An equipment rental firm lends machines to contract electronics shops. It needs a benchtop five-axis soldering robot with twin tables, so that one operator can load one side while the other is soldered. Hirers change every few weeks. Units get knocked in vans, set up by strangers and run in two shifts among flux, solder splashes and wire ends.

Joints lie in tight corners, so the iron must come in from any side and at a lean set by hand. Boards warp, and neither board nor tip may suffer for it. The tip must be cleaned without the operator. After an emergency stop nothing hot may sink, and heating must end. The firm's technician has hex keys and one bench. He must reach the electronics without disturbing tables or gantry, and change an iron without pulling a new lead through the machine. The hirer supplies fume extraction.

The maker is a small machine-building shop with no casting or moulding tools. A few fitters assemble by hand.

| Need | Target or limit |
|---|---|
| Volume | 300 a year |
| Board, each table | 170 x 130 mm, all within reach |
| Work height with fixture | 0 to 60 mm |
| Load | 10 kg a table, 5 kg on the turning head |
| Speed | 500 mm/s level, 250 mm/s upright, 600 degrees/s turning |
| Iron | one full turn; lean adjustable by 15 degrees; tip 450 C |
| Board height error | 3 mm taken up |
| Return to a point | within 0.1 mm |
| Solder wire | 0.5 to 1.2 mm, on 500 g spools 69 x 44 mm, bore 15.2 |
| Bench space | 950 wide, 700 deep, 1,000 high |
| Mass | 75 kg, moved by lift trolley |
| Supply | 230 V, 550 W; air at 4 bar |

---

**What the loads come to**

Three cases size the machine: a table with 10 kg reversing at 500 mm/s, a head with 5 kg hanging from a beam, and a stop with the head up and the iron hot. Table, saddle and rail blocks add about 1.6 kg to the 10. The return error of 0.1 mm matters at the tip, far below the bearings that guide it.

**Two tables move, the gantry stands**

One wide table with two fixtures would carry 20 kg and drag the operator's board about while he loads it. Fixed tables under a travelling gantry would leave both boards still, but the drive would then push some 23 kg of columns, beam and head (an estimate) plus 5 kg of load. At 90 N that gives 90 / 28 = 3.2 m/s². A table gives 90 / 11.6 = 7.8 m/s². So each table has its own front-to-back axis, and the head crosses both on a fixed beam.

The tables are 190 x 150 mm, centred 138 mm either side of the middle. X travels 500 mm and takes the tip from -266 to 234 mm, over the cleaner on the left and both tables. Y travels 380 mm, more than the board needs, so that a table comes out in front of the head for loading.

**A frame that is dowelled, not adjusted**

A welded steel frame would need machining after welding. I use sawn aluminium 6063 extrusions, ten sections in all, with milled 6061 plate between them. Rail seats and the datum shoulder are machined together, and dowels place beds, columns and beam, so a fitter need not align them.

The columns bolt to the outside of the base, which leaves the deck free to slide out between them. Between base and beam 415 mm of each column is free. With I about 144,000 mm⁴ each, a 90 N push along X moves the beam 90 x 415³ / (24 x 69,000 x 144,000) = 0.03 mm. The beam's two upright webs alone give I of 1.0 million mm⁴. Under an estimated 152 N of head and load it sags 152 x 680³ / (48 x 69,000 x 1,000,000) = 0.014 mm.

**One belt drive, three times**

X, Y1 and Y2 share motor, pulley, idler, tensioner, belt clamp and the blocks of their 15 mm miniature rails, so the firm stocks one set of these. Belts and rails differ in length. A 20-tooth pulley of 3 mm pitch moves 60 mm a turn. The 90 N needs 90 x 0.060 / 2π = 0.86 N m; the 57 mm stepper holds 2 N m. The belt is set to 50 N a run. When a slide stands close to its motor, a push away from the motor slackens the short run at little more than 50 N. There a loaded table may only accelerate at about 50 / 11.6 = 4.3 m/s² and reaches full speed in 29 mm, although the motor could pull 200 N.

A 10 kg load at a table's side edge stands 57 mm outside the nearer rail. Over the 76 mm gauge it lifts the far block with 100 x 57 / 76 = 75 N, which this kind of block takes in either direction. Rubber buffers meet the saddles just beyond the travel.

**Lifting something hot**

The slide with 5 kg weighs about 74 N. On the same belt drive it would ask 0.71 N m of a brake. On a ball screw of 10 mm lead it asks 74 x 0.010 / 2π = 0.12 N m, against a power-off brake of 1 N m. A 4 mm lead would need 3,750 rpm for 250 mm/s; 10 mm needs 1,500. The drive gives 140 N at that speed, which leaves 66 N to accelerate.

The screw hangs in two 608 bearings with its lower end free. Their plate is tightened last, when the nut has drawn the screw into line.

**Turning and leaning about the tip**

The tip lies about 350 mm below the lower shaft bearing, and the bearings are 48 mm apart. Play of 0.01 mm in each would let the tip move 0.08 mm either way, nearly the whole allowance. Hence a matched, preloaded pair of 7002 angular-contact bearings, held over two tubes ground to equal length.

A 42 mm stepper drives the shaft 3:1, for 0.9 N m at speed. With 5 kg at 50 mm radius the inertia is 0.0125 kg m², so 600 degrees/s takes 0.15 s. A slip ring would allow endless turning but would have to pass heater current, thermocouple and air. One turn is enough, so the leads hang in a loop, and a sprung dog stops the shaft 3 degrees beyond each end.

The lean is set in an arc slot of 180 mm radius centred on the tip. A plain hinge at the shaft would swing the tip away and force every program to be taught again. The iron rides on a small ball slide with 4 mm of float, pressed down by its weight and a light spring; without it a high board would meet the full Z thrust.

**Wire and cleaning**

A feeder on the frame would push soft 0.5 mm wire through a tube long enough for all of X. On the carriage the tube only follows Z, turn and lean. The knurled roller has a groove 0.3 mm deep, shallower than the thinnest wire, so the pinch roller always presses on wire. The cleaner blows solder off the tip into brass wool, with felt behind it. No brush wears out.

**How the pieces are made**

At 300 a year, long pieces are sawn from extrusion and blocks milled from plate. Sheet covers and brackets are laser-cut and folded, and round pieces turned. Inside corners carry cutter radii, and folded sheets keep one thickness. Motors, rails, belts, screw, iron, supplies, drivers and air parts are bought.

**Leads, stop and earth**

The harness climbs the right column and runs through a drag chain to the head. A wrapped bundle then loops to the iron, where a keyed plug stays with the machine when the iron is pulled. The stop button drops a relay that cuts all six drivers, releases the Z brake to hold, shuts the cleaner's valve and opens the heater's cut-off relay. Studs and toothed washers earth base, columns, beam and controller through their finish.

**Building and reaching it**

Sides and cross bars come first, then the floor with its electrics, and the table drives lowered onto dowels. Nose, gantry, Z unit, iron, feeder, chain and controller follow. Then the deck slides in from the back, and cleaner and rear panel come last. For service the rear panel, the cleaner and nine deck screws come off, and the deck slides out with tables and gantry in place. Nuts on the earth leads of deck and rear panel would ask for a 7 mm spanner, and the technician has only hex keys. So hex-socket screws hold both: one in the deck's own 4 mm, one in a steel post pressed into the rear panel, whose 1.5 mm would give it barely two threads. The controller's hood and chassis still have such nuts, and the earth lead between them, some 75 mm long, won't let the hood off: screws must replace them.

The drive supply has its threads underneath; screwed straight to the floor, it could only be freed from below. It sits on a 3 mm plate that is screwed down from above, and with the table run back it tilts out of the left bay. The six driver leads have like plugs, so coding pins keep each out of the wrong socket at the drivers; the motion board still needs them.

**Check against the brief**

| Target | Verdict |
|---|---|
| Board reach | met: tables 190 x 150, tip passes every edge |
| Work height | met: tip from 4 below to 76 above the table |
| 10 kg, 5 kg | met by drives and Z brake; twist of the beam to be tested |
| Speeds | not shown: the drives are rated for just these speeds; to be confirmed loaded |
| Full turn, lean | met: 360 and 17.2 degrees |
| Tip 450 C | 150 W iron; to be tested |
| Emergency stop | heating ends; the head can sink until the brake grips, so the Z driver must be cut after it, not with it |
| Two shifts, flux, wire ends | the rails of X, Y and Z lie under covers, but the iron's ball slide lies bare and needs one; life of guides, belts and leads to be worked out, covers to be tested |
| Height error | not shown: 4 mm along the iron, 3.7 mm upright at full lean, of which board and bent cross bars can take 3.5; there a board 3 mm too high also shifts the tip 1.2 mm sideways, so a height sensor must be added to correct it |
| 0.1 mm return | to be tested; a full step is 0.3 mm, so the drivers are set to eighths of it, 0.04 mm |
| Wire and spool | fits met: 1.2 mm wire in needle bore 1.4, spool bore 15.2 on spindle 14.8; feeding 0.5 mm wire through that needle to be tested |
| Bench space | to be checked with the guard; the machine alone takes 838 x 620 x under 870, over screw heads and pendant plug; the pendant's lead in front and the mains plug behind need room beyond that |
| Mass | to be checked with the guard: the machine alone is about 66 kg by estimate, so a guard of 10 kg would pass the limit by 1 kg |
| Supply | met: 240 W for drives and board plus 150 W for the iron leave 160 W of the 550 for losses; cleaning at 4 bar to be tested |
| Volume | suits the processes; not costed |

Weak spots, open until the change named is made:
- No axis has an encoder, so lost steps show only at the next homing; the controller must home between boards and stop on a difference.
- Loaded tables can bend the cross bars by up to about 0.5 mm; this must be worked out closely, and the bars stiffened if the float can't take it up.
- After a stop tables and carriage coast, at worst into their buffers; the loaded carriage then brings 15.5 x 0.5² / 2 = 1.9 J. The guard must stay locked until they stand.
- Two more needs are missed: a guarded front, and slides held fast in the van. Until they are met, the hirer must fence the machine, and the firm must tie carriage and tables down in the van. The machine needs an interlocked guard that lets the operator reach a table only while it stands still and the head is kept away; bench space and mass must be checked again with it. The cleaner lies beyond the left table, so cleaning has to wait while that table is open to the operator. Screwed-on stops must hold the slides in the van; their places, and their strength against its knocks, have to be worked out.
- The head may go down at the cleaner only at the right turn angle, or the needle can strike it; the controller must block every other angle.

**No hirer yet: open front, loose slides**

Neither the guard with its interlock nor the transport stops are in the model that follows. Both must be made before its release, and so must the other changes named above.

design.py (build123d, millimetres) builds the pieces and their assembly, and ends with product, the parts list, where each made piece names the folder of its shop programs. Its other words: bodies: what moves as one, the first standing still; joins: how the copies of a body hold; joints: a tree, each at 0 in the pose drawn; stops: copies that meet at the end of a range; loops: pins that close a linkage; couples: gears, screws, belts and cables; followers: pushed along until they touch; springs: their two ends; cables: drawn only; order: each copy with the way it comes from, and how far; show: about six seconds of the product at work; carries: the load of its use; yearly: how many are made in a year; spec: the ratings, loads, sizes and flows of such a product; drives: what moves each axis; tools: tool points with their payload; unit: two parts of one bought reducer or screw. Part 1 of 5:

FILE: design.py
"""Benchtop soldering robot: a fixed gantry over two tables, with a lifting, turning iron and a wire feeder."""
import math
from collections import defaultdict
from functools import cache

from build123d import *


# ---------------------------------------------------------------- Base
HALF = 340                        # half the width of the base
FRONT, BACK = -300, 300
FOOT_H, DECK_Z = 25, 140
FLOOR_T, DECK_T, SHEET_T = 5, 4, 1.5
GAP = 0.5                         # round a cut or folded panel
FLOOR_Z = FOOT_H + FLOOR_T
SIDE_W, SIDE_FRONT, SIDE_BACK = 25, -250, BACK - SHEET_T
INNER = HALF - SIDE_W
LEDGE_W, GROOVE_X = 12, 324
BAR_W, BAR_H, BAR_Z, BAR_YS = 30, 25, 97.5, (-200, 125)  # cross bars
BAR_SCREWS = (-9.5, 9.5)  # with a dowel between them
DOWEL_D, DOWEL_L, DOWEL_TIGHT, DOWEL_SLIP = 6, 20, 5.98, 6.02  # ISO 2338 m6, and the reamers for its two ends
CHEEK_SCREWS, NOSE_SCREWS = (-6, 6), (-273, -258)
SLOPE, BAND_Y, STEP_Z, NOSE_WALL = 28, -284, 63, 3
NOSE_OUTSIDE = [(SIDE_FRONT, DECK_Z), (FRONT + SLOPE, DECK_Z, 2), (FRONT, DECK_Z - SLOPE, 2), (FRONT + 6, STEP_Z, 1.5), (BAND_Y, STEP_Z, 0.5), (BAND_Y, FOOT_H, 2), (SIDE_FRONT, FOOT_H)]
NOSE_INSIDE = [(SIDE_FRONT, 28), (-281, 28), (-281, 66, 3.5), (-291.5, 66), (-297, 111), (-275, 133), (SIDE_FRONT, 133)]
SWITCH_Z, PENDANT_X, USB_X, STOP_X = 41, -258, -208, 258
SLOPE_BUTTONS, BAND_BUTTONS = (166, 212, 258), (166, 212)
BAND_WINDOWS, WINDOW_R = [(PENDANT_X, 20, 11), (USB_X, 16, 9), (0, 28, 22)], 1.6  # for D-sub 9, USB A and KCD4 rocker
PENDANT_SCREWS, USB_SCREWS = (-12.5, 12.5), (-15, 15)  # D-sub 9 flange; USB panel socket
FEET = [(x, y) for x in (-268, 268) for y in (-232, 250)]
FLOOR_SCREWS = [(s * (HALF - SIDE_W / 2), y) for s in (-1, 1) for y in (-230, -60, 70, 270)]
DECK_SIDE_SCREWS, DECK_NOSE_SCREWS = (-170, 90, 255), (-250, 0, 250)
DECK_SCREW_X, DECK_SCREW_Y, DECK_REAR_Y, DECK_SINK, DECK_GAP = INNER - 7, SIDE_FRONT + 7, 284, 6.8, 0.8
REAR_SCREW_X, REAR_SCREW_ZS = HALF - 5, (50, 118)

# ---------------------------------------------------------------- Gantry
COLUMN_W, COLUMN_FRONT, COLUMN_BACK, COLUMN_TOP, CAP_T = 28, 90, 190, 657, 3
COLUMN_X, COLUMN_OUT = HALF + COLUMN_W / 2, HALF + COLUMN_W
COLUMN_BOLTS, COLUMN_DOWELS = [(y, z) for y in (110, 180) for z in (52, 116)], [(110, 36.5), (183, BAR_Z)]
COLUMN_CHAMBERS = [(98, 104), (116, 130), (139.5, 174.5)]  # each bolt passes through solid metal between or behind them
CAP_SCREWS = (94, 110)
BEAM_Z, BEAM_H, BEAM_DEEP = 605, 100, -74
BEAM_BOLTS, BEAM_DOWELS = [(s * v, w) for s in (-1, 1) for v, w in ((32, -19), (41, -64))], [(-43, -19), (43, -19)]
BEAM_COVER_L, BEAM_COVER_H = 724, 80
BEAM_COVER_SCREWS = [(x, v) for x in (-356, 356) for v in (-16, 16)]
DUCT_Y, DUCT_Z, DUCT_D, DUCT_WALL = 157, 65, 32, 4  # the harness's way into the right column
AIR_Y, AIR_HOLE, LEAD_HOLE_D = 168.5, 7, 14  # grommets of the air tube and the X motor's lead
INTERLOCK_AT = (404, 145.5, 190)  # where the controller's interlock lead turns into the column

# ---------------------------------------------------------------- Linear axes
# Each has a frame of its own: x along the travel, y across it, z up from the rails' seats.
RAIL_W, RAIL_H, RAIL_PITCH = 15, 10, 40  # MGN15 rail
BLOCK_L, BLOCK_W, BLOCK_H, BLOCK_HOLES = 59, 32, 16, 25  # MGN15H block
SEAT_W, WELL, WEB = 16, -18, -26  # rail seat; floor of the belt's well; the motor's face
DATUM_W, DATUM_H = 2, 2  # the shoulder that the first rail of a pair is pushed against
TROUGH_W, TROUGH = 24, -22  # a groove along the well lets the belt run close to the motor's face
BIG_MOTOR, BIG_HOLES, BIG_PILOT, BIG_SHAFT = 56.4, 47.14, 38.1, 8  # NEMA 23
SMALL_MOTOR, SMALL_HOLES, SMALL_PILOT, SMALL_SHAFT = 42.3, 31, 22, 5  # NEMA 17
MOTOR_SHAFT_L, MOTOR_FLANGE = 24, 5
BELT_PITCH, PULLEY_TEETH, PULLEY_D, BELT_W, BELT_T, BELT_LOW = 3, 20, 18.34, 15, 1.2, -19  # HTD 3M, set to 50 N in each run
BELT_MID, PULLEY_LOW, PULLEY_H, FLANGE_D = BELT_LOW + BELT_W / 2, BELT_LOW - 2, BELT_W + 4, 22
PINCH = 0.1  # each jaw bites so far into the belt
JAW_IN, JAW_OUT = PULLEY_D / 2 + PINCH, PULLEY_D / 2 + BELT_T - PINCH
JAW_L, JAW_T, JAW_SCREWS, JAW_BOLTS = 22, 3, [(-6, 0.5), (6, 0.5)], [(-6.5, 5), (6.5, 5)]
JAW_LAND, JAW_GROOVE, JAW_GROOVES = -3, (2, 1.3), [BELT_PITCH * (k - 3) for k in range(7)]  # for seven teeth of the belt
TENSION_FRONT, TENSION_BACK, TENSION_W, TENSION_TOP = -9, 20, 42, 6  # measured from the idler
TENSION_SCREWS, TENSION_SLOT, DRAW_SCREW_SINK = [(4, -16.5), (4, 16.5)], (11, 4.5, 2.25), 6
HUB_D, HUB_PROUD, AXLE_POCKET = 8, 0.5, (18, 2.7)  # the idler's hub, and the room for its screw's head
SENSOR_V, SENSOR_SCREW, SENSOR_HOLE, FLAG_SCREW, FLAG_FOOT = -16.5, 14, 7, -5, 8
BUFFER_D, BUFFER_H, BUFFER_TAP, BUFFER_RECESS = 15, 15, 5, (18, 6)

TABLE_X, TABLE_Y, Y_RANGE = 138, -158, (-44, 336)
BED_W, BED_FRONT, BED_BACK, BED_Z, END_T = 124, -260, 235, 136, 10
Y_GAUGE, Y_RAIL_L, Y_RAIL_MID, Y_MOTOR, Y_IDLER = 76, 470, -12, 207, -235.5
BED_BOLT_V, BED_DOWEL_V, BED_DOWEL_PROUD, END_BOLT_W = 52.5, 20, 7, -16
SILL_W, SILL_TOP, SEAL_W, SEAL_H = 8, -3.8, 6, 5  # a sill along each side of a unit, sealed to the deck's underside with foam tape
Y_COVER_TOP, Y_COVER_SCREW, Y_BUFFER = 35, (57, 30), (45, 19.5)
Y_SADDLE_L, Y_SADDLE_W, Y_SADDLE_GAP, Y_SADDLE_TOP, BRIDGE_TOP, SADDLE_BEVEL = 94, 154, BED_W + 4, 42, 24, 5
TABLE_W, TABLE_L, TABLE_T, TABLE_GRID = 190, 150, 12, 40
TABLE_SCREWS = [(u, v) for u in (-40, 0, 40) for v in (-70.5, 70.5)]
# The nose is notched round the table units and clear of the sides
NOSE_NOTCHES = [([(s * TABLE_X, BED_FRONT - END_T - DECK_GAP + 30) for s in (-1, 1)], BED_W + 4, 60), ([(s * (INNER - LEDGE_W + 29), SIDE_FRONT + 15) for s in (-1, 1)], 64, 30)]
NOTCH_R, NOTCH_DEEP = 2.5, 7

HEAD_X, CARRIAGE_X, X_RANGE, X_SEAT_Y = -236, -240, (-10, 490), 116
X_GAUGE, X_RAIL_L, X_MOTOR, X_IDLER, X_GUTTER, X_FLAG = 60, 580, -301.5, 300, -12, -38
X_HOME = CARRIAGE_X + X_RANGE[0] + X_FLAG
X_SADDLE_L, X_SADDLE_W, X_SADDLE_GAP, X_SADDLE_TOP = 114, 106, BEAM_COVER_H + 3, 36
X_LEAD_HOLE, MOTOR_WINDOW, CHAIN_WINDOW, CHAIN_MOUTH = -222, (60, 60, 4.5, 4), (32, 29, 4.5, 4), 21
STOP_T, STOP_TOP, STOP_SCREW_V, X_BUFFER = 16, 25.5, 28, (38, 17.5)
HEAD_BOLTS, HEAD_DOWELS = [(x, z) for x in (-23, 23) for z in (-47, 47)], (-47, 47)

# ---------------------------------------------------------------- Head, measured from its middle
Z_RANGE, Z_SEAT_Y, HEAD_BACK = (-74, 6), 52, X_SEAT_Y - X_SADDLE_TOP
HOOD_W, HOOD_FRONT, HOOD_LOW, HOOD_TOP, HOOD_BEVEL = 120, -60, 513, 847, 8
BODY_W, BODY_LOW, BODY_TOP = HOOD_W - 2 * SHEET_T, 524, 689
Z_GAUGE, Z_RAIL_L, Z_RAIL_MID, Z_BLOCK_Z, Z_FLAG_Z = 76, 150, 612, 646, 660.5
SCREW_Y, SCREW_LEAD, FOOT_T, TOP_T, MOUNT_H = 51.5, 10, 10, 18, 43
MOUNT_W, MOUNT_WINDOW, Z_MOTOR_L, BRAKE_D, BRAKE_L = 56, (22, 28, 6, 14), 56, 50, 38
MOUNT_Z, BODY_BOLT_Y = BODY_TOP + TOP_T, Z_SEAT_Y - END_BOLT_W
SLIDE_BACK, SLIDE_T, SLIDE_W, SLIDE_LOW, SLIDE_TOP = Z_SEAT_Y - BLOCK_H, 10, 115, 601, 667
SLIDE_FRONT = SLIDE_BACK - SLIDE_T
NUT_D, NUT_L, NUT_FLANGE, NUT_FLATS, NUT_CIRCLE, NUT_TOP = 24, 40, 10, 30, 32, 637  # SFU1210 nut, drilled to DIN 69051
NUT_SCREWS = [(NUT_CIRCLE / 2 * math.cos(math.radians(a)), NUT_CIRCLE / 2 * math.sin(math.radians(a))) for a in (45, 135, 225, 315)]
NUT_BLOCK_SCREWS = [(x, z) for x in (-14.5, 14.5) for z in (607, 623)]
Z_BUFFER, Z_BUFFER_SINK = (0, SLIDE_BACK - SLIDE_T / 2), 6.5  # over and under the slide
BUMP_PAD, BUMP_RECESS = (20, 6), (24, 4)  # the pad under the slide, and its recess in the foot, with room to bulge
HOOD_SCREWS = [(62, 529), (62, 552), (62, 640)]
HOOD_FOOT_SCREW = (-30, BODY_LOW - FOOT_T / 2)
BACK_LOW, BACK_SCREWS = 662, [(x, z) for x in (-25, 25) for z in (668, 682)]
GROMMET, TIES = (-43, 803), [(20, 572), (20, 787)]
SHAFT_X, SHAFT_Y, SHAFT_D, SHAFT_LOW = -20, -20, 15, 467
R_SHAFT = [(14.98, 133), (19, 4), (SHAFT_D, 63), (9.99, 21)]  # shoulder, journals and stub
R_TOP, R_PLATE_T, R_CENTRES, R_TEETH = 661, 5, 50.4, (60, 20)  # GT2 belt of 184
R_DECK = R_TOP + R_PLATE_T
R_BELT_LOW, R_FLANGE_T, R_FLAT = 678.5, 12, (4.5, 19)
R_LIP, R_SPACER, R_SLEEVE = 3, (31.9, 25, 39), (19, 15.1, 39)  # the seat's floor; outside, bore and length of the tubes between the outer and the inner rings, ground as a pair
R_BLOCK_SCREWS = [(x, z) for x in (-32, 32) for z in (615, 649)]
R_PLATE_SCREWS, R_SENSOR = [(-14, 26), (14, 26)], (-28, 32)
R_PIN, R_PIN_D, R_PIN_L, R_PIN_IN = 15, 3, 14, 8  # the stop pin under the shaft's pulley
DOG_Y, DOG_W, DOG_BODY, DOG_BACK, DOG_H = 38, 16.6, 16.5, 4, 9.9  # the stop dog, measured from its pivot
DOG_FINGER, DOG_WING, DOG_WING_LOW = (3, 26.5), (33, 8), 7
DOG_SPRING_AT, DOG_SPRING_HOLE = (-5.5, 5), (4.5, 7)
LEAD_POST_AT, LEAD_POST_FLATS, LEAD_POST_H, LEAD_POST_STUD = (-24, -15), 7, 70, 6  # holds the leads of R motor and R switch above the belt
LEAD_TIE_Z, LEAD_TIE_W, TIED_LEADS = 64, 3.6, [(5, -6.5), (2.5, 5.3)]  # the tie on that post; each lead's diameter and place beside it

# ---------------------------------------------------------------- Iron, measured from its tip
TIP_Z, TILT, FLOAT = 260, 4, 4
CLAMP_W, CLAMP_H, CLAMP_SCREW_Y, SLIT = 32, 21, -12.5, 2
ARC_R, ARC_W, ARC_FRONT, ARC_T, ARC_FROM, ARC_TO = 180, 28, 30, 6, -9, 24.5
ARC_FIXINGS, SLOT_SCREWS = (ARC_FROM, -5), (-3.3, 3.3)  # degrees along the arc
SLOT_W, STRIP_T = 5.1, 5
INDEX_D, INDEX_DEEP, INDEX_OFFSET, INDEX_MARKS = 2.5, 1, 9.5, [(17, 1), (23, 1), (17, -1)]  # dimples beside the slot: degrees, and the side
HANGER_FRONT, HANGER_T, HANGER_LOW, HANGER_SCREWS = ARC_FRONT + ARC_T, 9, 428, (-9, 9)
HANDLE_D, HOLDER_LOW, HOLDER_TOP, HOLDER_HALF, HOLDER_FRONT, HOLDER_BACK = 16, 102, 164, 19, -12, 14
YOKE_LOW, YOKE_TOP, YOKE_LEFT, AIR_Z, PLUG_HOLE = HOLDER_TOP + FLOAT, 187, -34, 181, 12
HANDLE_SCREWS = [(1, 118), (1, 148)]
MINI_RAIL_W, MINI_RAIL_H, MINI_RAIL_L, MINI_RAIL_HOLES = 9, 6.5, 55, (-20, 0, 20)  # MGN9 rail
MINI_BLOCK_L, MINI_BLOCK_W, MINI_BLOCK_H, MINI_BLOCK_HOLES = 40, 20, 10, [(u, v) for u in (-8, 8) for v in (-7.5, 7.5)]  # MGN9H block
FLOAT_X, FLOAT_Z, YOKE_BACK = -10, (HOLDER_LOW + HOLDER_TOP) / 2, HOLDER_BACK + MINI_BLOCK_H
AIR_WAYS, AIR_WAY_D, AIR_JET_D = [(-10, 0), (8, -6)], 5.5, 2  # channels along the handle, and the jet over each
PLUG_Z, PLUG_WAY, YOKE_CLIP = 194, (-1, -1, 0), (9.5, AIR_Z)
BARREL_X, BARREL_D, BARREL_LOW, BARREL_L, BARREL_BORE, BARREL_FLOOR = -26, 11, 136, 40, 7.5, 3
COLLAR_LOW, COLLAR_T, COLLAR_SCREW_X = 88, 9, 14
NEEDLE_ROD, SWIVEL_LOW, SWIVEL_H, NEEDLE_AT = (-13, -17), 18, 26, (-24, 25)
NEEDLE_HOLDER = [(4.98, 13), (10, 14)]
NEEDLE_BORE = 1.4  # for wire of 0.5 to 1.2

# ---------------------------------------------------------------- Feeder, measured from the nip: y up, z to the front
FEEDER_AT = (107.5, 28, 611)
FEEDER_HALF, FEEDER_LOW, FEEDER_TOP, FEEDER_DEEP, FEEDER_PLATE_T = 34, -30, 56, 22, 6
ROLLER_D, WIRE_Z, WIRE_D, PIVOT, PUSH_Z, OUTLET_Y = 16, 14, 0.5, (8, 26), 5.5, -40
SPOOL_Y, SPOOL_D, SPOOL_L = 139, 69, 44
FEEDER_SCREWS = [(x, y) for x in (-28, 28) for y in (-25, 50)]
BRACKET_T, BRACKET_LOW, BRACKET_H, BRACKET_SCREWS, BRACKET_BOLTS = 4, 657, 50, [(-26, 88), (26, 88)], [(62, 664), (62, 684)]
GUIDE_Y, GUIDE_SCREWS, WIRE_SENSOR_SCREWS = 96, (-10, 10), [(8, 65), (8, 76)]
LID_SCREW, LEVER_T, GUIDE_MOUTH = (30, 15), 9.9, 6
WIRE_GROOVE = 0.3  # under the knurl's crests: shallower than the wire, so that the pinch roller presses it into the knurl
KNURL_PITCH = 0.8  # straight knurl, DIN 82 RAA
ROLLER_BLANK = ROLLER_D - KNURL_PITCH / 2  # the lands as turned; knurling raises their crests to the roller's diameter
DRIVE_ROLLER = [(14, 8), (ROLLER_BLANK, 4.25), (ROLLER_D - 2 * WIRE_GROOVE, 1.5), (ROLLER_BLANK, 4.25)]
THUMB_SCREW = [(4, 3), (6, 15), (4.6, 3), (16, 8)]
SPINDLE = [(20, 4), (14.8, SPOOL_L + 0.3), (4.6, 2), (6, 8)]
SPINDLE_TAP, KNOB_D, KNOB_H, KNOB_TAP = 12, 29, 16, 11.5
OUTLET, OUTLET_BORE, OUTLET_TAP, TUBE_SEAT = [(5, 6.5), (3.9, 2), (8, 4), (5, 8)], 2.6, 10, (3, 6)
OUTLET_IN = OUTLET[0][1] + OUTLET[1][1]
GUIDE_TUBE, GUIDE_FUNNEL, NIP_GAP = (2.5, 1.5, 41), 2.3, 5  # outside, bore and length; it ends so far from the nip
RELEASE_POST = (5.3, 8, 18)  # bore, outside and length

# ---------------------------------------------------------------- Drag chain
LINK_PITCH, LINK_H, LINK_W, LINKS = 20, 20, 40, 38
CHAIN_Y, CHAIN_START, CHAIN_TURN = DUCT_Y, -222, 71
CHAIN_LOW, CHAIN_RADII = BEAM_Z + (BEAM_H + LINK_H) / 2, (45, 84)
CHAIN_HIGH = CHAIN_LOW + sum(CHAIN_RADII)
ROLLING = range(14, LINKS - 1)  # the links that leave the beam or the top run as the carriage travels
CHAIN_SCREWS, SHELF_T = [(4, -10), (4, 10)], 3

# ---------------------------------------------------------------- Cleaner, regulator, temperature controller
CLEANER_AT, CLEANER_W, CLEANER_L, CLEANER_H, CLEANER_SILL, CLEANER_T = (-280, 2), 73, 90, 53, 30, 2
CLEANER_LIFT, CLEANER_SCREWS = 8, [(5, -20), (5, 20)]  # it stands on two spacers
MESH_D, MESH_PITCH, MESH_COUNTS = 3, 5, (12, 8)
FELT_T, WOOL_H = 4, 20
POST_REACH = 21  # from the box's front wall: the needle's rod comes down between the post and the tip
POST_AT, POST_D, POST_L, NOZZLE_Z, NOZZLE_TILT = (15, -CLEANER_L / 2 - POST_REACH), 8, 73.5, 66.5, 10
POST_SCREWS, POST_SCREW_Z = (-10, 10), 21
NOZZLE, NOZZLE_SEAT, NOZZLE_BORE, NOZZLE_TAP = [(4.96, 11.5), (8, 23.5)], 5, 22, 6
JET_AT, JET_D, JET_DIP, JET_SLANT = 9, 1.5, 30, 15  # the jet's place along the nozzle, and its angles down and to the right, across the tip into the wool
DECK_GLAND_Y = -2
REGULATOR_AT, REGULATOR_SCREWS = (COLUMN_OUT + 17, 128, 166), [(-18, -19), (-18, 19)]
CASE_W, CASE_D, CASE_H, CASE_AT = 94, 175, 249, (COLUMN_OUT, 50, 243)
DISPLAY, DISPLAY_SIZE, KEYS, CASE_ROCKERS = (36, 181.5), (37.6, 19), [(72.5, 191.5), (72.5, 171.5)], [(23, 55), (68, 55)]
CASE_BOLTS = [(y, z) for y in (60, 130) for z in (32, 217)]
CASE_DUCT, CASE_LIP_SCREWS = (DUCT_Y - CASE_AT[1], 100), [(y, z) for y in (11, CASE_D - 11) for z in (25, CASE_H - 25)]
CARRIER_SCREWS, CARRIER_Y, CASE_EARTH, CHASSIS_EARTH = [(18, 39), (18, 217)], 28, (36, 147), (24, 60)
HEAT_BOARD, HEAT_BOARD_AT = (78, 90), (48, 177)
HEAT_SOCKETS = {"supply": (24, -28), "iron": (-16, -34), "stand-by": (8, 29), "interlock": (12, 19)}
HEAT_BOARD_HOLES = [(x, y) for x in (-34, 34) for y in (-40, 40)]

# ---------------------------------------------------------------- Electrics in the base
# Board, drivers, drive supply, relay and valves have their screws and plugs in the three bays beside the table units, which lie open while the deck is out.
BOARD, BOARD_AT, BOARD_T, BOARD_Z = (170, 100), (0, -99), 1.6, FOOT_H + 12
BOARD_HOLES = [(x, y) for x in (-80, 0, 80) for y in (-45, 45)]
SUPPLY, SUPPLY_AT = (115, 215, 30), (-250, -60)
SUPPLY_HOLES = [(x, y) for x in (-25, 25) for y in (-75, 75)]
SUPPLY_PLATE, SUPPLY_PLATE_SCREWS, SUPPLY_SINK = (64, 236, 3), [(x, y) for x in (-25, 25) for y in (-113, 113)], 9  # as thick as the other units' feet
DRIVERS = {"Y1": (-25, 212), "Z": (-25, 48), "Y2": (58, 212), "R": (58, 48), "X": (255, 48), "feed": (255, -72)}
DRIVER_HOLES = (-56, 56)
RELAY_AT, TERMINAL_AT, UNIT_HOLES = (255, -159), (-250, 190), (-22, 22)
VALVES = {"cooling": (262, 198), "cleaner": (262, 226)}
FLOOR_EARTHS = {"inlet": (-232, 266), "mains": (-208, 262), "right": (228, 266), "nose": (30, -236)}
NOSE_EARTH, REAR_EARTH, DECK_EARTH, SIDE_EARTH = (60, -265), (-195, 70), (228, DECK_REAR_Y), (266, BAR_Z)
EARTH_POST = (4, 7.2, 8)  # thread, outside and length; it takes the screw of the rear panel's earth lead
MAINS_X, MAINS_CLIPS, CLIP_SCREW = -172, (-150, 95), 15
INLET_AT, INLET_HOLES, FAN_AT, FAN_HOLES = (-250, 85), (-19, 19), (0, 82), 50
# Sockets of the motion board, by what plugs into them
SOCKETS = {"Y1": (-67, 42), "Z": (-49, 42), "Y2": (-31, 42), "R": (-13, 42), "X": (14, 42), "feed": (32, 42), "cleaner": (48, 42), "fan": (62, 42),
           "pendant": (-66, -42), "usb": (-48, -42), "start": (-30, -42), "pause": (-16, -42), "reset": (14, -42), "left": (28, -42), "right": (42, -42), "stop": (58, -42),
           "power": (-76, 18), "Y1 home": (-76, -14), "X home": (75, 27), "head": (72, 11), "Y2 home": (75, -5), "relay": (72, -22),
           "cooling": (41, 10), "brake": (54, 10), "interlock": (-30, -31)}

# ---------------------------------------------------------------- Threads and screws
PITCH = {3: 0.5, 4: 0.7, 5: 0.8, 6: 1, 8: 1.25}
CORE = {3: 2.5, 4: 3.3, 5: 4.2, 6: 5, 8: 6.8}
CLEAR = {3: 3.4, 4: 4.5, 5: 5.5, 6: 6.6, 8: 9}
SINK = {3: (6.5, 3.3), 4: (8, 4.3), 5: (9.5, 5.3), 6: (11, 7)}  # counterbores for ISO 4762
CLINCH_HOLE, STUD_HOLE = 4.2, 4  # for self-clinching nuts and standoffs M3, and studs M4
CAP_HEAD = {3: 5.5, 4: 7, 5: 8.5, 6: 10}
BUTTON_HEAD = {3: 5.7, 4: 7.6, 5: 9.5, 6: 10.5, 8: 14}
TOOTHED = {4: (4.3, 8, 0.5), 6: (6.4, 11, 0.7), 8: (8.4, 15, 0.8)}  # DIN 6798 A washers: bore, outside, thickness
BEARINGS = {"608": (8, 12.5, 22, 7), "625": (5, 8.5, 16, 5), "7002": (15, 20.4, 32, 9)}  # bore, inner ring, outside, width
SEATS = {size: round(outside - 0.01, 2) for size, (_, _, outside, _) in BEARINGS.items()}  # a light press fit in aluminium

UP, DOWN, LEFT, RIGHT, FORE, AFT = (0, 0, 1), (0, 0, -1), (-1, 0, 0), (1, 0, 0), (0, -1, 0), (0, 1, 0)
CUT = Mode.SUBTRACT
HANGING = (Align.CENTER, Align.CENTER, Align.MAX)


# ================================================================ Features
def rounded(corners, closed=True):
    """Start, middle and end of the arc at each corner (point, radius); a sharp corner gives its point three times."""
    arcs = []
    for k, (p, r) in enumerate(corners):
        if not r or not closed and k in (0, len(corners) - 1):
            arcs.append((p, p, p))
            continue
        a, b = (corners[k - 1][0] - p).normalized(), (corners[(k + 1) % len(corners)][0] - p).normalized()
        half = math.radians(a.get_angle(b)) / 2
        arcs.append((p + a * (r / math.tan(half)), p + (a + b).normalized() * (r / math.sin(half) - r), p + b * (r / math.tan(half))))
    return arcs


def outline(points):
    """The face inside corners (x, y) or (x, y, radius)."""
    if sum(a[0] * b[1] - b[0] * a[1] for a, b in zip(points, points[1:] + points[:1])) < 0:
        points = points[::-1]
    arcs, edges = rounded([(Vector(p[:2]), p[2] if len(p) > 2 else 0) for p in points]), []
    for (start, middle, end), following in zip(arcs, arcs[1:] + arcs[:1]):
        if (end - start).length > 1e-6:
            edges.append(Edge.make_three_point_arc(start, middle, end))
        if (following[0] - end).length > 1e-6:
            edges.append(Edge.make_line(end, following[0]))
    return Face(Wire(edges))


def both_sides(half):
    """A symmetric outline from its right half."""
    return half + [(-p[0], *p[1:]) for p in reversed(half)]


def folded(line, t, r=None):
    """The section of a sheet whose one face follows the line, the metal lying to its left; r inside each bend."""
    points, near, far = [Vector(p) for p in line], [], []
    ways = [(b - a).normalized() for a, b in zip(points, points[1:])]
    for p, a, b in zip(points, ways[:1] + ways, ways + ways[-1:]):
        q = p + Vector(-(a + b).Y, (a + b).X) * (t / (1 + a.dot(b)))
        turn, inside = a.cross(b).Z, r or t
        near.append((p.X, p.Y, 0 if abs(turn) < 1e-6 else inside + t * (turn > 0)))
        far.append((q.X, q.Y, 0 if abs(turn) < 1e-6 else inside + t * (turn < 0)))
    return near + far[::-1]


def square(pitch, x=0, y=0):
    return [(x + i * pitch / 2, y + j * pitch / 2) for i in (-1, 1) for j in (-1, 1)]


def facing(point, way):
    return Location(Plane(origin=point, z_dir=way))


def prism(plane, points, depth, mode=Mode.ADD):
    with BuildSketch(plane) as section:
        add(outline(points))
    extrude(section.sketch, amount=depth, dir=plane.z_dir, mode=mode)


def block(x0, x1, y0, y1, z0, z1, mode=Mode.ADD):
    with Locations(((x0 + x1) / 2, (y0 + y1) / 2, (z0 + z1) / 2)):
        Box(abs(x1 - x0), abs(y1 - y0), abs(z1 - z0), mode=mode)


def disc(d, z0, z1, at=(0, 0), mode=Mode.ADD):
    with Locations((*at, (z0 + z1) / 2)):
        Cylinder(d / 2, abs(z1 - z0), mode=mode)


def hexagon(flats, z0, z1, mode=Mode.ADD):
    prism(Plane.XY.offset(z0), [(flats / math.sqrt(3) * math.cos(k * math.pi / 3), flats / math.sqrt(3) * math.sin(k * math.pi / 3)) for k in range(6)], z1 - z0, mode)


def window(plane, centres, w, h, r, depth):
    """Rounded openings, cut from the plane inward."""
    with BuildSketch(plane) as section:
        with Locations(*centres):
            if 2 * r < min(w, h):
                RectangleRounded(w, h, r)
            else:
                SlotOverall(max(w, h), min(w, h), rotation=90 * (h > w))
    extrude(section.sketch, amount=depth, dir=-plane.z_dir, mode=CUT)


def turned(profile, mode=Mode.ADD):
    """A body of revolution about z, from corners (radius, z)."""
    with BuildSketch(Plane.XZ) as section:
        add(outline(profile))
    revolve(section.sketch, Axis.Z, mode=mode)


def stepped(steps, z=0, lead=0.3):
    """The profile of a shaft of steps (diameter, length), with a lead-in at both ends."""
    corners = []
    for d, length in steps:
        corners += [(d / 2, z), (d / 2, z + length)]
        z += length
    (r0, z0), (r1, z1) = corners[0], corners[-1]
    return [(0, z0), (r0 - lead, z0), (r0, z0 + lead), *corners[1:-1], (r1, z1 - lead), (r1 - lead, z1), (0, z1)]


def drill(points, way, d, depth):
    """Holes from points on a face that looks that way."""
    with Locations(*[facing(p, way) for p in points]):
        Cylinder(d / 2, depth, align=HANGING, mode=CUT)


def tap(points, way, m, depth, through=False):
    drill(points, way, m, depth)
    if not through:
        drill(points, way, CORE[m], depth + 3 * PITCH[m])


def blind_holes(points, way, d, depth):
    """With the drill's point below that depth."""
    drill(points, way, d, depth)
    with Locations(*[facing(p, way) * Pos(0, 0, -depth) for p in points]):
        Cone(0, 0.47 * d, 0.28 * d, align=HANGING, mode=CUT)


def counterbore(points, way, m, depth, sink=None):
    drill(points, way, CLEAR[m], depth)
    drill(points, way, SINK[m][0], sink or SINK[m][1])


def countersink(points, way, d, mouth):
    with Locations(*[facing(p, way) for p in points]):
        Cone(d / 2, mouth / 2, (mouth - d) / 2, align=HANGING, mode=CUT)


def seat(point, way, d, depth):
    """A bore that locates a bearing, pilot or shaft, with its lead-in."""
    drill([point], way, d, depth)
    countersink([point], way, d, d + 1)


def rail_holes(length, middle=0):
    count = int((length - 20) // RAIL_PITCH) + 1
    return [middle + (k - (count - 1) / 2) * RAIL_PITCH for k in range(count)]


def rail_screws(length, middle, gauge, z=0):
    return [(u, s * gauge / 2, z) for s in (-1, 1) for u in rail_holes(length, middle)]


def rail_seat(gauge, gutter=WELL):
    """The corners of one seat in a bed's section, from the outside in."""
    return [((gauge + SEAT_W) / 2, gutter, 1), ((gauge + SEAT_W) / 2, 0), ((gauge - SEAT_W) / 2, 0), ((gauge - SEAT_W) / 2, WELL, 0.5)]


def datum_shoulder(gauge, start, end, gutter=WELL):
    block(start, end, (gauge + RAIL_W) / 2, (gauge + RAIL_W) / 2 + DATUM_W, gutter, DATUM_H)


def on_arc(angle, radius=ARC_R):
    return radius * math.sin(math.radians(angle)), radius * math.cos(math.radians(angle))


# The outsides of the turned pieces
PROFILES = {
    "R spacer": stepped([(R_SPACER[0], R_SPACER[2])]),
    "R sleeve": stepped([(R_SLEEVE[0], R_SLEEVE[2])]),
    "R shaft": stepped(R_SHAFT, lead=0.5),
    "Spring barrel": stepped([(BARREL_D - 0.1, BARREL_L)]),
    "Needle holder": stepped(NEEDLE_HOLDER, z=-20),
    "Drive roller": stepped(DRIVE_ROLLER, z=1),
    "Thumb screw": stepped(THUMB_SCREW, z=-3, lead=0.5),
    "Wire outlet": stepped(OUTLET, z=-OUTLET_IN),
    "Spindle": stepped(SPINDLE, lead=0.8),
    "Spool knob": stepped([(KNOB_D, KNOB_H)], lead=1.5),
    "Nozzle": stepped(NOZZLE, z=-6.5),
}


# ================================================================ Base
def base_side(s):
    """A hollow extrusion with a ledge for the deck; s is 1 on the right and -1 on the left."""
    out, ledge, mid, groove = SIDE_W / 2, DECK_Z - DECK_T, HALF - SIDE_W / 2, GROOVE_X - HALF + SIDE_W / 2
    section = [(-out, FLOOR_Z), (out, FLOOR_Z), (out, DECK_Z, 1), (groove + 2, DECK_Z), (groove + 2, DECK_Z - 3), (groove - 2, DECK_Z - 3), (groove - 2, DECK_Z),
               (-out, DECK_Z), (-out, ledge), (-out - LEDGE_W, ledge), (-out - LEDGE_W, ledge - 5, 1), (-out, ledge - 5, 1)]
    with BuildPart() as side:
        with BuildSketch(Plane.XZ.offset(-SIDE_BACK)):
            add(outline([(s * p[0], *p[1:]) for p in section]))
            for low, high in ((43, 91), (104, 130)):  # chambers
                with Locations((-2.5 * s, (low + high) / 2)):
                    RectangleRounded(10, high - low, 2, mode=CUT)
        extrude(amount=SIDE_BACK - SIDE_FRONT)
        counterbore([(s * out, y + k, BAR_Z) for y in BAR_YS for k in BAR_SCREWS], (s, 0, 0), 6, SIDE_W)
        tap([(s * out, y, z) for y, z in COLUMN_BOLTS], (s, 0, 0), 8, 11, through=True)
        drill([(s * out, y, BAR_Z) for y in BAR_YS], (s, 0, 0), DOWEL_SLIP, SIDE_W)
        drill([(s * out, y, z) for y, z in COLUMN_DOWELS], (s, 0, 0), DOWEL_TIGHT, SIDE_W)
        tap([(0, y, FLOOR_Z) for x, y in FLOOR_SCREWS if x > 0], DOWN, 4, 8.5)
        tap([(s * (DECK_SCREW_X - mid), y, ledge) for y in DECK_SIDE_SCREWS], UP, 3, 5, through=True)
        tap([(x, SIDE_FRONT, BAR_Z) for x in CHEEK_SCREWS], FORE, 4, 12)
        tap([(s * (REAR_SCREW_X - mid), SIDE_BACK, z) for z in REAR_SCREW_ZS], AFT, 4, 10)
        if s > 0:
            drill([(out, DUCT_Y, DUCT_Z)], RIGHT, DUCT_D, SIDE_W)
            tap([(-out, *SIDE_EARTH)], LEFT, 4, 10)
        else:  # the cleaner's air comes in from the side and leaves at the top
            tap([(2.5, DECK_GLAND_Y, DECK_Z)], UP, 8, 11, through=True)
            drill([(out, DECK_GLAND_Y, 116)], RIGHT, 16, 6)
    return side.part


def make_left_side():
    return base_side(-1)


def make_right_side():
    return base_side(1)


def make_cross_bar():
    with BuildPart() as bar:
        Box(2 * INNER, BAR_W, BAR_H)
        for s in (-1, 1):
            tap([(s * INNER, y, 0) for y in BAR_SCREWS], (s, 0, 0), 6, 15)
            tap([(s * TABLE_X + v, 0, BAR_H / 2) for v in (-BED_BOLT_V, BED_BOLT_V)], UP, 5, 14)
            blind_holes([(s * INNER, 0, 0)], (s, 0, 0), DOWEL_TIGHT, DOWEL_L / 2)
            drill([(s * TABLE_X - BED_DOWEL_V, 0, BAR_H / 2)], UP, DOWEL_TIGHT, BAR_H)
    return bar.part


def make_cheek():
    """Closes an end of the nose and ties it to the side."""
    with BuildPart() as cheek:
        prism(Plane.YZ.offset(-SIDE_W / 2), NOSE_INSIDE, SIDE_W)
        counterbore([(x, FRONT, BAR_Z) for x in CHEEK_SCREWS], FORE, 4, SIDE_FRONT - FRONT, sink=25)
        tap([(0, y, FOOT_H + NOSE_WALL) for y in NOSE_SCREWS], DOWN, 4, 9)
    return cheek.part


SLOPE_FACE = Plane((0, FRONT + SLOPE / 2, DECK_Z - SLOPE / 2), x_dir=RIGHT, z_dir=(0, -1, 1))
BAND_FACE = Plane((0, BAND_Y, SWITCH_Z), x_dir=RIGHT, z_dir=FORE)


def make_nose():
    ledge = [(SIDE_FRONT + LEDGE_W, 133), (SIDE_FRONT + LEDGE_W, DECK_Z - DECK_T), (SIDE_FRONT, DECK_Z - DECK_T)]
    with BuildPart() as nose:
        prism(Plane.YZ.offset(-HALF), NOSE_OUTSIDE + NOSE_INSIDE[:-1] + ledge, 2 * HALF)
        for notch in NOSE_NOTCHES:
            window(Plane.XY.offset(DECK_Z), *notch, NOTCH_R, NOTCH_DEEP)
        drill([SLOPE_FACE.from_local_coords((x, 0)) for x in SLOPE_BUTTONS], SLOPE_FACE.z_dir, 19.2, 4)
        drill([(x, BAND_Y, SWITCH_Z) for x in BAND_BUTTONS], FORE, 19.2, NOSE_WALL)
        drill([(STOP_X, BAND_Y, SWITCH_Z)], FORE, 16.2, NOSE_WALL)
        for x, w, h in BAND_WINDOWS:
            window(BAND_FACE, [(x, 0)], w, h, WINDOW_R, NOSE_WALL)
        tap([(PENDANT_X + x, BAND_Y, SWITCH_Z) for x in PENDANT_SCREWS], FORE, 3, NOSE_WALL, through=True)
        drill([(USB_X + x, BAND_Y, SWITCH_Z) for x in USB_SCREWS], FORE, CLEAR[3], NOSE_WALL)
        tap([(x, DECK_SCREW_Y, DECK_Z - DECK_T) for x in DECK_NOSE_SCREWS], UP, 3, NOSE_WALL, through=True)
        drill([(s * (HALF - SIDE_W / 2), y, FOOT_H) for s in (-1, 1) for y in NOSE_SCREWS], DOWN, CLEAR[4], NOSE_WALL)
        drill([(*NOSE_EARTH, FOOT_H)], DOWN, STUD_HOLE, NOSE_WALL)
    return nose.part


DECK_SCREWS = [(s * DECK_SCREW_X, y) for s in (-1, 1) for y in DECK_SIDE_SCREWS] + [(x, DECK_SCREW_Y) for x in DECK_NOSE_SCREWS]


def make_deck():
    """Slides out to the back, with the tables and the gantry in place."""
    edge, front, back, gap, slot_end = INNER - GAP, SIDE_FRONT + GAP, BACK - 4, BED_W / 2 + DECK_GAP, BED_BACK + END_T + DECK_GAP
    with BuildPart() as deck:
        prism(Plane.XY, both_sides([(TABLE_X - gap, front), (TABLE_X - gap, slot_end, 1), (TABLE_X + gap, slot_end, 1), (TABLE_X + gap, front), (edge, front), (edge, back)]), DECK_T)
        drill([(*p, DECK_T) for p in DECK_SCREWS], UP, CLEAR[3], DECK_T)
        countersink([(*p, DECK_T) for p in DECK_SCREWS], UP, CLEAR[3], DECK_SINK)
        tap([(s * TABLE_X, DECK_REAR_Y, DECK_T) for s in (-1, 1)] + [(CLEANER_AT[0] + x, CLEANER_AT[1] + y, DECK_T) for x, y in CLEANER_SCREWS], UP, 3, DECK_T, through=True)
        tap([(*DECK_EARTH, DECK_T)], UP, 4, DECK_T, through=True)
    return deck.part


UNIT_SCREWS = ([(x, y + k) for x, y in DRIVERS.values() for k in DRIVER_HOLES] + [(RELAY_AT[0], RELAY_AT[1] + k) for k in UNIT_HOLES]
               + [(x + k, y) for x, y in (*VALVES.values(), TERMINAL_AT) for k in UNIT_HOLES]
               + [(SUPPLY_AT[0] + x, SUPPLY_AT[1] + y) for x, y in SUPPLY_PLATE_SCREWS])
MAINS_SCREWS = [(MAINS_X + CLIP_SCREW, y) for y in MAINS_CLIPS]


def make_floor_panel():
    """Carries the machine on its feet, and is left bare to earth the units on it."""
    with BuildPart() as floor:
        block(-HALF, HALF, SIDE_FRONT + GAP, SIDE_BACK - GAP, -FLOOR_T, 0)
        drill(FLOOR_SCREWS, UP, CLEAR[4], FLOOR_T)
        drill(FLOOR_EARTHS.values(), UP, STUD_HOLE, FLOOR_T)
        drill(FEET, UP, CLEAR[8], FLOOR_T)
        drill([(BOARD_AT[0] - y, BOARD_AT[1] + x) for x, y in BOARD_HOLES], UP, CLINCH_HOLE, FLOOR_T)
        tap(UNIT_SCREWS + MAINS_SCREWS, UP, 3, FLOOR_T, through=True)
        window(Plane.XY, [(12 * k, -208) for k in range(-8, 9)], 6, 24, 3, FLOOR_T)  # cooling air comes in here
    return floor.part


def make_supply_plate():
    """Carries the drive supply, whose threads are underneath, so that it is screwed down from above."""
    w, length, t = SUPPLY_PLATE
    with BuildPart() as plate:
        block(-w / 2, w / 2, -length / 2, length / 2, 0, t)
        drill([(*p, t) for p in SUPPLY_PLATE_SCREWS], UP, CLEAR[3], t)
        drill([(*p, 0) for p in SUPPLY_HOLES], DOWN, CLEAR[4], t)
        countersink([(*p, 0) for p in SUPPLY_HOLES], DOWN, CLEAR[4], SUPPLY_SINK)
    return plate.part


def make_rear_panel():
    """Its flange laps the deck's back edge."""
    top = DECK_Z + SHEET_T
    with BuildPart() as panel:
        prism(Plane.YZ.offset(1 - INNER), folded([(0, FOOT_H), (0, top), (-26, top)], SHEET_T), 2 * INNER - 2)
        block(-HALF, HALF, -SHEET_T, 0, FOOT_H, top - 4)
        inside = Plane.XZ.offset(SHEET_T)  # openings
        window(inside, [INLET_AT], 28, 32, 1, SHEET_T)  # IEC 60320 C14 inlet
        for k, height in enumerate((54, 52, 44, 30)):  # the fan's grille
            window(inside, [(FAN_AT[0] + x, FAN_AT[1]) for x in {-7 * k, 7 * k}], 4, height, 2, SHEET_T)
        drill([(s * REAR_SCREW_X, 0, z) for s in (-1, 1) for z in REAR_SCREW_ZS] + [(x, 0, z) for x, z in square(FAN_HOLES, *FAN_AT)], AFT, CLEAR[4], SHEET_T)
        drill([(REAR_EARTH[0], 0, REAR_EARTH[1])], AFT, EARTH_POST[1], SHEET_T)
        drill([(INLET_AT[0] + x, 0, INLET_AT[1]) for x in INLET_HOLES], AFT, CLEAR[3], SHEET_T)
        drill([(s * TABLE_X, DECK_REAR_Y - BACK, top) for s in (-1, 1)], UP, CLEAR[3], SHEET_T)
    return panel.part


# ================================================================ Shared by the three belt axes
BELT_TROUGH = [(TROUGH_W / 2, WELL, 0.5), (TROUGH_W / 2, TROUGH, 0.5)]


def belt_well(motor, idler, home):
    """The holes in a bed for motor, tensioner and home switch."""
    drill([(motor, 0, WELL)], UP, BIG_PILOT + 0.1, WELL - WEB)
    s = math.copysign(1, idler)
    tap([(idler + s * u, v, WELL) for u, v in TENSION_SCREWS], UP, 4, WELL - WEB, through=True)
    drill([(idler, 0, TROUGH)], UP, *AXLE_POCKET)
    tap([(home + SENSOR_SCREW, SENSOR_V, WELL)], UP, 3, WELL - WEB, through=True)
    drill([(home + 35, SENSOR_V, WELL)], UP, SENSOR_HOLE, WELL - WEB)


def saddle(length, width, gap, top, gauge, flag_at=0):
    """A bridge that passes under the axis cover, with an arm round each of its edges."""
    half = [(width / 2 - SADDLE_BEVEL, BLOCK_H), (width / 2, BLOCK_H + SADDLE_BEVEL), (width / 2, top), (gap / 2, top), (gap / 2, BRIDGE_TOP, 1)]
    prism(Plane.YZ.offset(-length / 2), both_sides(half), length)
    counterbore([(u, v, top) for s in (-1, 1) for u, v in square(BLOCK_HOLES, 0, s * gauge / 2)], UP, 3, top - BLOCK_H, sink=top - BRIDGE_TOP + SINK[3][1])
    counterbore([(*p, BRIDGE_TOP) for p in JAW_BOLTS], UP, 4, BRIDGE_TOP - BLOCK_H)
    tap([(flag_at, FLAG_SCREW, BRIDGE_TOP)], UP, 3, BRIDGE_TOP - BLOCK_H, through=True)


def make_belt_block():
    """Hangs inside the belt's loop. Its grooves take the belt's teeth; the plate seats on its land."""
    width, depth = JAW_GROOVE
    with BuildPart() as jaw:
        block(-JAW_L / 2, JAW_L / 2, GAP, JAW_IN, TROUGH + 1.5, BLOCK_H)
        block(-JAW_L / 2, JAW_L / 2, JAW_IN, JAW_OUT, JAW_LAND, BLOCK_H)
        window(Plane.ZX.offset(JAW_IN), [(JAW_LAND - BELT_W, u) for u in JAW_GROOVES], 2 * BELT_W, width, width / 2, depth)
        tap([(*p, BLOCK_H) for p in JAW_BOLTS], UP, 4, 10)
        tap([(u, JAW_OUT, w) for u, w in JAW_SCREWS], AFT, 3, JAW_OUT - GAP, through=True)
    return jaw.part


def make_belt_plate():
    with BuildPart() as jaw:
        prism(Plane.XZ.offset(-JAW_OUT - JAW_T), both_sides([(JAW_L / 2, WELL + 1, 1), (JAW_L / 2, 6, 1)]), JAW_T)
        drill([(u, JAW_OUT, w) for u, w in JAW_SCREWS], FORE, CLEAR[3], JAW_T)
    return jaw.part


def make_tension_block():
    """A hood that carries the idler. A screw in line with the belt draws it back along its slots before it is clamped."""
    r, roof = TROUGH_W / 2, PULLEY_LOW + PULLEY_H + HUB_PROUD
    with BuildPart() as part:
        block(TENSION_FRONT, TENSION_BACK, -TENSION_W / 2, TENSION_W / 2, WELL, TENSION_TOP)
        prism(Plane.XY.offset(WELL), [(TENSION_FRONT, -r), (r, -r, r), (r, r, r), (TENSION_FRONT, r)], roof - WELL, CUT)
        window(Plane.XY.offset(TENSION_TOP), TENSION_SCREWS, *TENSION_SLOT, TENSION_TOP - WELL)
        tap([(0, 0, roof)], DOWN, 5, TENSION_TOP - roof, through=True)
        tap([(TENSION_BACK, 0, BELT_MID)], RIGHT, 4, TENSION_BACK - r + 1, through=True)
    return part.part


def make_flag():
    """Its foot passes flat over the face of the home switch."""
    web, sole = SENSOR_V - FLAG_FOOT / 2, WELL + 7
    with BuildPart() as flag:
        prism(Plane.YZ.offset(-6), folded([(0, BLOCK_H), (web, BLOCK_H), (web, sole), (web + FLAG_FOOT, sole)], 1), 12)
        drill([(0, FLAG_SCREW, BLOCK_H)], UP, CLEAR[3], 1)
    return flag.part

# ================================================================ Table units
def make_table_bed():
    out = BED_W / 2
    sill = [(out, SILL_TOP - 3, 1), (out + SILL_W, SILL_TOP - 3, 0.5), (out + SILL_W, SILL_TOP, 0.5), (out, SILL_TOP, 1)]
    with BuildPart() as bed:
        prism(Plane.YZ.offset(BED_FRONT), both_sides([(out, WEB, 1), *sill, (out, 14, 1), (out - 4, 14, 1), (out - 4, WELL, 1), *rail_seat(Y_GAUGE), *BELT_TROUGH]), BED_BACK - BED_FRONT)
        datum_shoulder(Y_GAUGE, BED_FRONT, BED_BACK)
        tap(rail_screws(Y_RAIL_L, Y_RAIL_MID, Y_GAUGE), UP, 3, 8)
        belt_well(Y_MOTOR, Y_IDLER, TABLE_Y + Y_RANGE[0])
        tap([(*p, WELL) for p in square(BIG_HOLES, Y_MOTOR)], UP, 4, WELL - WEB, through=True)
        drill([(u, s * BED_BOLT_V, WELL) for u in BAR_YS for s in (-1, 1)], UP, CLEAR[5], WELL - WEB)
        drill([(u, BED_DOWEL_V, WELL) for u in BAR_YS], UP, DOWEL_SLIP, WELL - WEB)
        for end, way in ((BED_FRONT, LEFT), (BED_BACK, RIGHT)):
            tap([(end, s * Y_GAUGE / 2, END_BOLT_W) for s in (-1, 1)], way, 5, 13)
    return bed.part


def make_end_plate():
    """Its shoulders, under the deck, carry on the bed's sills."""
    out = BED_W / 2
    with BuildPart() as plate:
        prism(Plane.YZ, both_sides([(out + SILL_W, WEB), (out + SILL_W, SILL_TOP), (out, SILL_TOP, 3.2), (out, Y_COVER_TOP, 2)]), END_T)
        counterbore([(END_T, s * Y_GAUGE / 2, END_BOLT_W) for s in (-1, 1)], RIGHT, 5, END_T)
        drill([(END_T, 0, BELT_MID)], RIGHT, CLEAR[4], END_T)  # for the draw screw
        for (v, w), m in ((Y_COVER_SCREW, 3), (Y_BUFFER, 4)):
            drill([(END_T, s * v, w) for s in (-1, 1)], RIGHT, CLEAR[m], END_T)
        drill([(0, s * Y_BUFFER[0], Y_BUFFER[1]) for s in (-1, 1)], LEFT, *BUFFER_RECESS)
    return plate.part


def make_bed_cover():
    out, low, under = BED_W / 2, BRIDGE_TOP + 1.5, Y_COVER_TOP - 3
    with BuildPart() as cover:
        prism(Plane.YZ.offset(BED_FRONT), both_sides([(out, Y_COVER_TOP, 2), (out, low, 1), (out - 9, low, 1), (out - 9, under, 2)]), BED_BACK - BED_FRONT)
        for end, way in ((BED_FRONT, LEFT), (BED_BACK, RIGHT)):
            tap([(end, s * Y_COVER_SCREW[0], Y_COVER_SCREW[1]) for s in (-1, 1)], way, 3, 8)
    return cover.part


def make_table_saddle():
    with BuildPart() as part:
        saddle(Y_SADDLE_L, Y_SADDLE_W, Y_SADDLE_GAP, Y_SADDLE_TOP, Y_GAUGE)
        tap([(*p, Y_SADDLE_TOP) for p in TABLE_SCREWS], UP, 4, 10)
    return part.part


def make_table():
    with BuildPart() as table:
        with BuildSketch():
            RectangleRounded(TABLE_L, TABLE_W, 2)
        extrude(amount=TABLE_T)
        chamfer(table.edges().group_by(Axis.Z)[-1], 1)
        tap([((i - 1.5) * TABLE_GRID, (j - 1.5) * TABLE_GRID, TABLE_T) for i in range(4) for j in range(4)], UP, 4, TABLE_T, through=True)
        counterbore([(*p, TABLE_T) for p in TABLE_SCREWS], UP, 4, TABLE_T)
    return table.part


# ================================================================ Gantry
def column(s):
    """A grooved extrusion of three chambers; the rear one is the cable duct."""
    out, way, middle = s * COLUMN_W / 2, (s, 0, 0), (COLUMN_FRONT + COLUMN_BACK) / 2
    with BuildPart() as part:
        with BuildSketch(Plane.XY.offset(FOOT_H)):
            with Locations((0, middle)):
                RectangleRounded(COLUMN_W, COLUMN_BACK - COLUMN_FRONT, 1.5)
                with GridLocations(COLUMN_W, 76, 2, 2):
                    Rectangle(2, 3, mode=CUT)
            for front, back in COLUMN_CHAMBERS:
                with Locations((0, (front + back) / 2)):
                    RectangleRounded(COLUMN_W - 8, back - front, 0.8, mode=CUT)
        extrude(amount=COLUMN_TOP - FOOT_H)
        drill([(out, y, z) for y, z in COLUMN_BOLTS], way, CLEAR[8], COLUMN_W)
        drill([(out, X_SEAT_Y - w, BEAM_Z + v) for v, w in BEAM_BOLTS], way, CLEAR[6], COLUMN_W)
        drill([(out, y, z) for y, z in COLUMN_DOWELS] + [(out, X_SEAT_Y - w, BEAM_Z + v) for v, w in BEAM_DOWELS], way, DOWEL_SLIP, COLUMN_W)
        tap([(x - s * COLUMN_X, COLUMN_FRONT, BEAM_Z + v) for x, v in BEAM_COVER_SCREWS if x * s > 0], FORE, 4, 8, through=True)
        tap([(0, y, COLUMN_TOP) for y in CAP_SCREWS], UP, 3, 8)
        if s > 0:
            drill([(-out, DUCT_Y, z) for z in (DUCT_Z, BEAM_Z)], LEFT, DUCT_D, DUCT_WALL)
            drill([(out, DUCT_Y, CASE_AT[2] + CASE_DUCT[1])], way, DUCT_D, DUCT_WALL)
            drill([(out, AIR_Y, REGULATOR_AT[2]), (out, *INTERLOCK_AT[1:])], way, AIR_HOLE, DUCT_WALL)
            drill([(out, X_SEAT_Y - BELT_MID, BEAM_Z)], way, CLEAR[4], COLUMN_W)  # for the key that tensions the X belt
            tap([(out, CASE_AT[1] + y, CASE_AT[2] + z) for y, z in CASE_BOLTS], way, 5, 10)
            tap([(out, REGULATOR_AT[1] + y, REGULATOR_AT[2] + z) for y, z in REGULATOR_SCREWS], way, 4, 9)
    return part.part


def make_left_column():
    return column(-1)


def make_right_column():
    return column(1)


def make_column_cap():
    with BuildPart() as cap:
        with BuildSketch():
            with Locations((0, (COLUMN_FRONT + COLUMN_BACK) / 2)):
                RectangleRounded(COLUMN_W, COLUMN_BACK - COLUMN_FRONT, 1.5)
        extrude(amount=CAP_T)
        drill([(0, y, CAP_T) for y in CAP_SCREWS], UP, CLEAR[3], CAP_T)
    return cap.part


def make_beam():
    out = BEAM_H / 2
    with BuildPart() as beam:
        with BuildSketch(Plane.YZ):
            add(outline(both_sides([(out, BEAM_DEEP, 2), (out, 14, 1), (out - 3, 14, 1), (out - 3, X_GUTTER, 1), *rail_seat(X_GAUGE, X_GUTTER), *BELT_TROUGH])))
            add(outline(both_sides([(out - 4, WEB, 1), (out - 4, -58, 1), (35, -58, 2), (35, BEAM_DEEP + 4, 2)])), mode=CUT)  # cable chamber
        extrude(amount=HALF, both=True)
        datum_shoulder(X_GAUGE, -HALF, HALF, X_GUTTER)
        tap(rail_screws(X_RAIL_L, 0, X_GAUGE), UP, 3, 8)
        belt_well(X_MOTOR, X_IDLER, X_HOME)
        window(Plane.XY.offset(BEAM_DEEP + 4), [(X_MOTOR, 0)], *MOTOR_WINDOW)
        tap([(*p, WEB) for p in square(BIG_HOLES, X_MOTOR)], DOWN, 4, 6, through=True)
        drill([(X_LEAD_HOLE, 0, BEAM_DEEP)], DOWN, LEAD_HOLE_D, DUCT_WALL)
        for s in (-1, 1):
            tap([(s * HALF, v, w) for v, w in BEAM_BOLTS], (s, 0, 0), 6, 14)
            blind_holes([(s * HALF, v, w) for v, w in BEAM_DOWELS], (s, 0, 0), DOWEL_TIGHT, DOWEL_L / 2)
            tap([(s * (HALF - STOP_T / 2), v) for v in (-STOP_SCREW_V, STOP_SCREW_V)], UP, 4, 10)
        top = Plane((0, out, X_SEAT_Y - CHAIN_Y), x_dir=RIGHT, z_dir=AFT)
        window(top, [(CHAIN_START - CHAIN_MOUTH, 0)], *CHAIN_WINDOW)  # the harness rises into the chain
        tap([top.from_local_coords((CHAIN_START + u, v)) for u, v in CHAIN_SCREWS], AFT, 3, 4, through=True)
    return beam.part


def make_beam_cover():
    """Crowned, with two fine flutes along each edge."""
    edge, rim, crown = BEAM_COVER_H / 2, 3.5, 6.5
    with BuildPart() as cover:
        with BuildSketch(Plane.YZ):
            with BuildLine():
                Polyline((10 - edge, rim), (-edge, rim), (-edge, 0), (edge, 0), (edge, rim), (edge - 10, rim))
                ThreePointArc((edge - 10, rim), (0, crown), (10 - edge, rim))
            make_face()
            with Locations(*[(s * (edge - k), rim) for s in (-1, 1) for k in (3.5, 7.5)]):
                Circle(0.7, mode=CUT)
        extrude(amount=BEAM_COVER_L / 2, both=True)
        counterbore([(*p, crown) for p in BEAM_COVER_SCREWS], UP, 4, crown, sink=1.5)
    return cover.part


def make_stop_plate():
    """Stands on the rail seats with its back against a column, and carries two buffers in the carriage's way."""
    tongue, foot, wing = TENSION_W / 2, X_GAUGE / 2 + 4, X_BUFFER[0] + BUFFER_D / 2 + GAP
    with BuildPart() as plate:
        prism(Plane.YZ.offset(-STOP_T), both_sides([(tongue - 4, WELL + GAP, 2), (tongue - 4, 0, 4.2), (foot, 0), (wing, 8), (wing, STOP_TOP, 2)]), STOP_T)
        counterbore([(0, s * X_BUFFER[0], X_BUFFER[1]) for s in (-1, 1)], RIGHT, 4, STOP_T)
        counterbore([(0, 0, BELT_MID)], RIGHT, 4, STOP_T, sink=DRAW_SCREW_SINK)
        counterbore([(-STOP_T / 2, s * STOP_SCREW_V, STOP_TOP) for s in (-1, 1)], UP, 4, STOP_TOP)
    return plate.part


def make_carriage():
    head = HEAD_X - CARRIAGE_X
    with BuildPart() as part:
        saddle(X_SADDLE_L, X_SADDLE_W, X_SADDLE_GAP, X_SADDLE_TOP, X_GAUGE, X_FLAG)
        tap([(head + x, z, X_SADDLE_TOP) for x, z in HEAD_BOLTS], UP, 5, 10)
        blind_holes([(head, z, X_SADDLE_TOP) for z in HEAD_DOWELS], UP, DOWEL_TIGHT, DOWEL_L / 2)
    return part.part
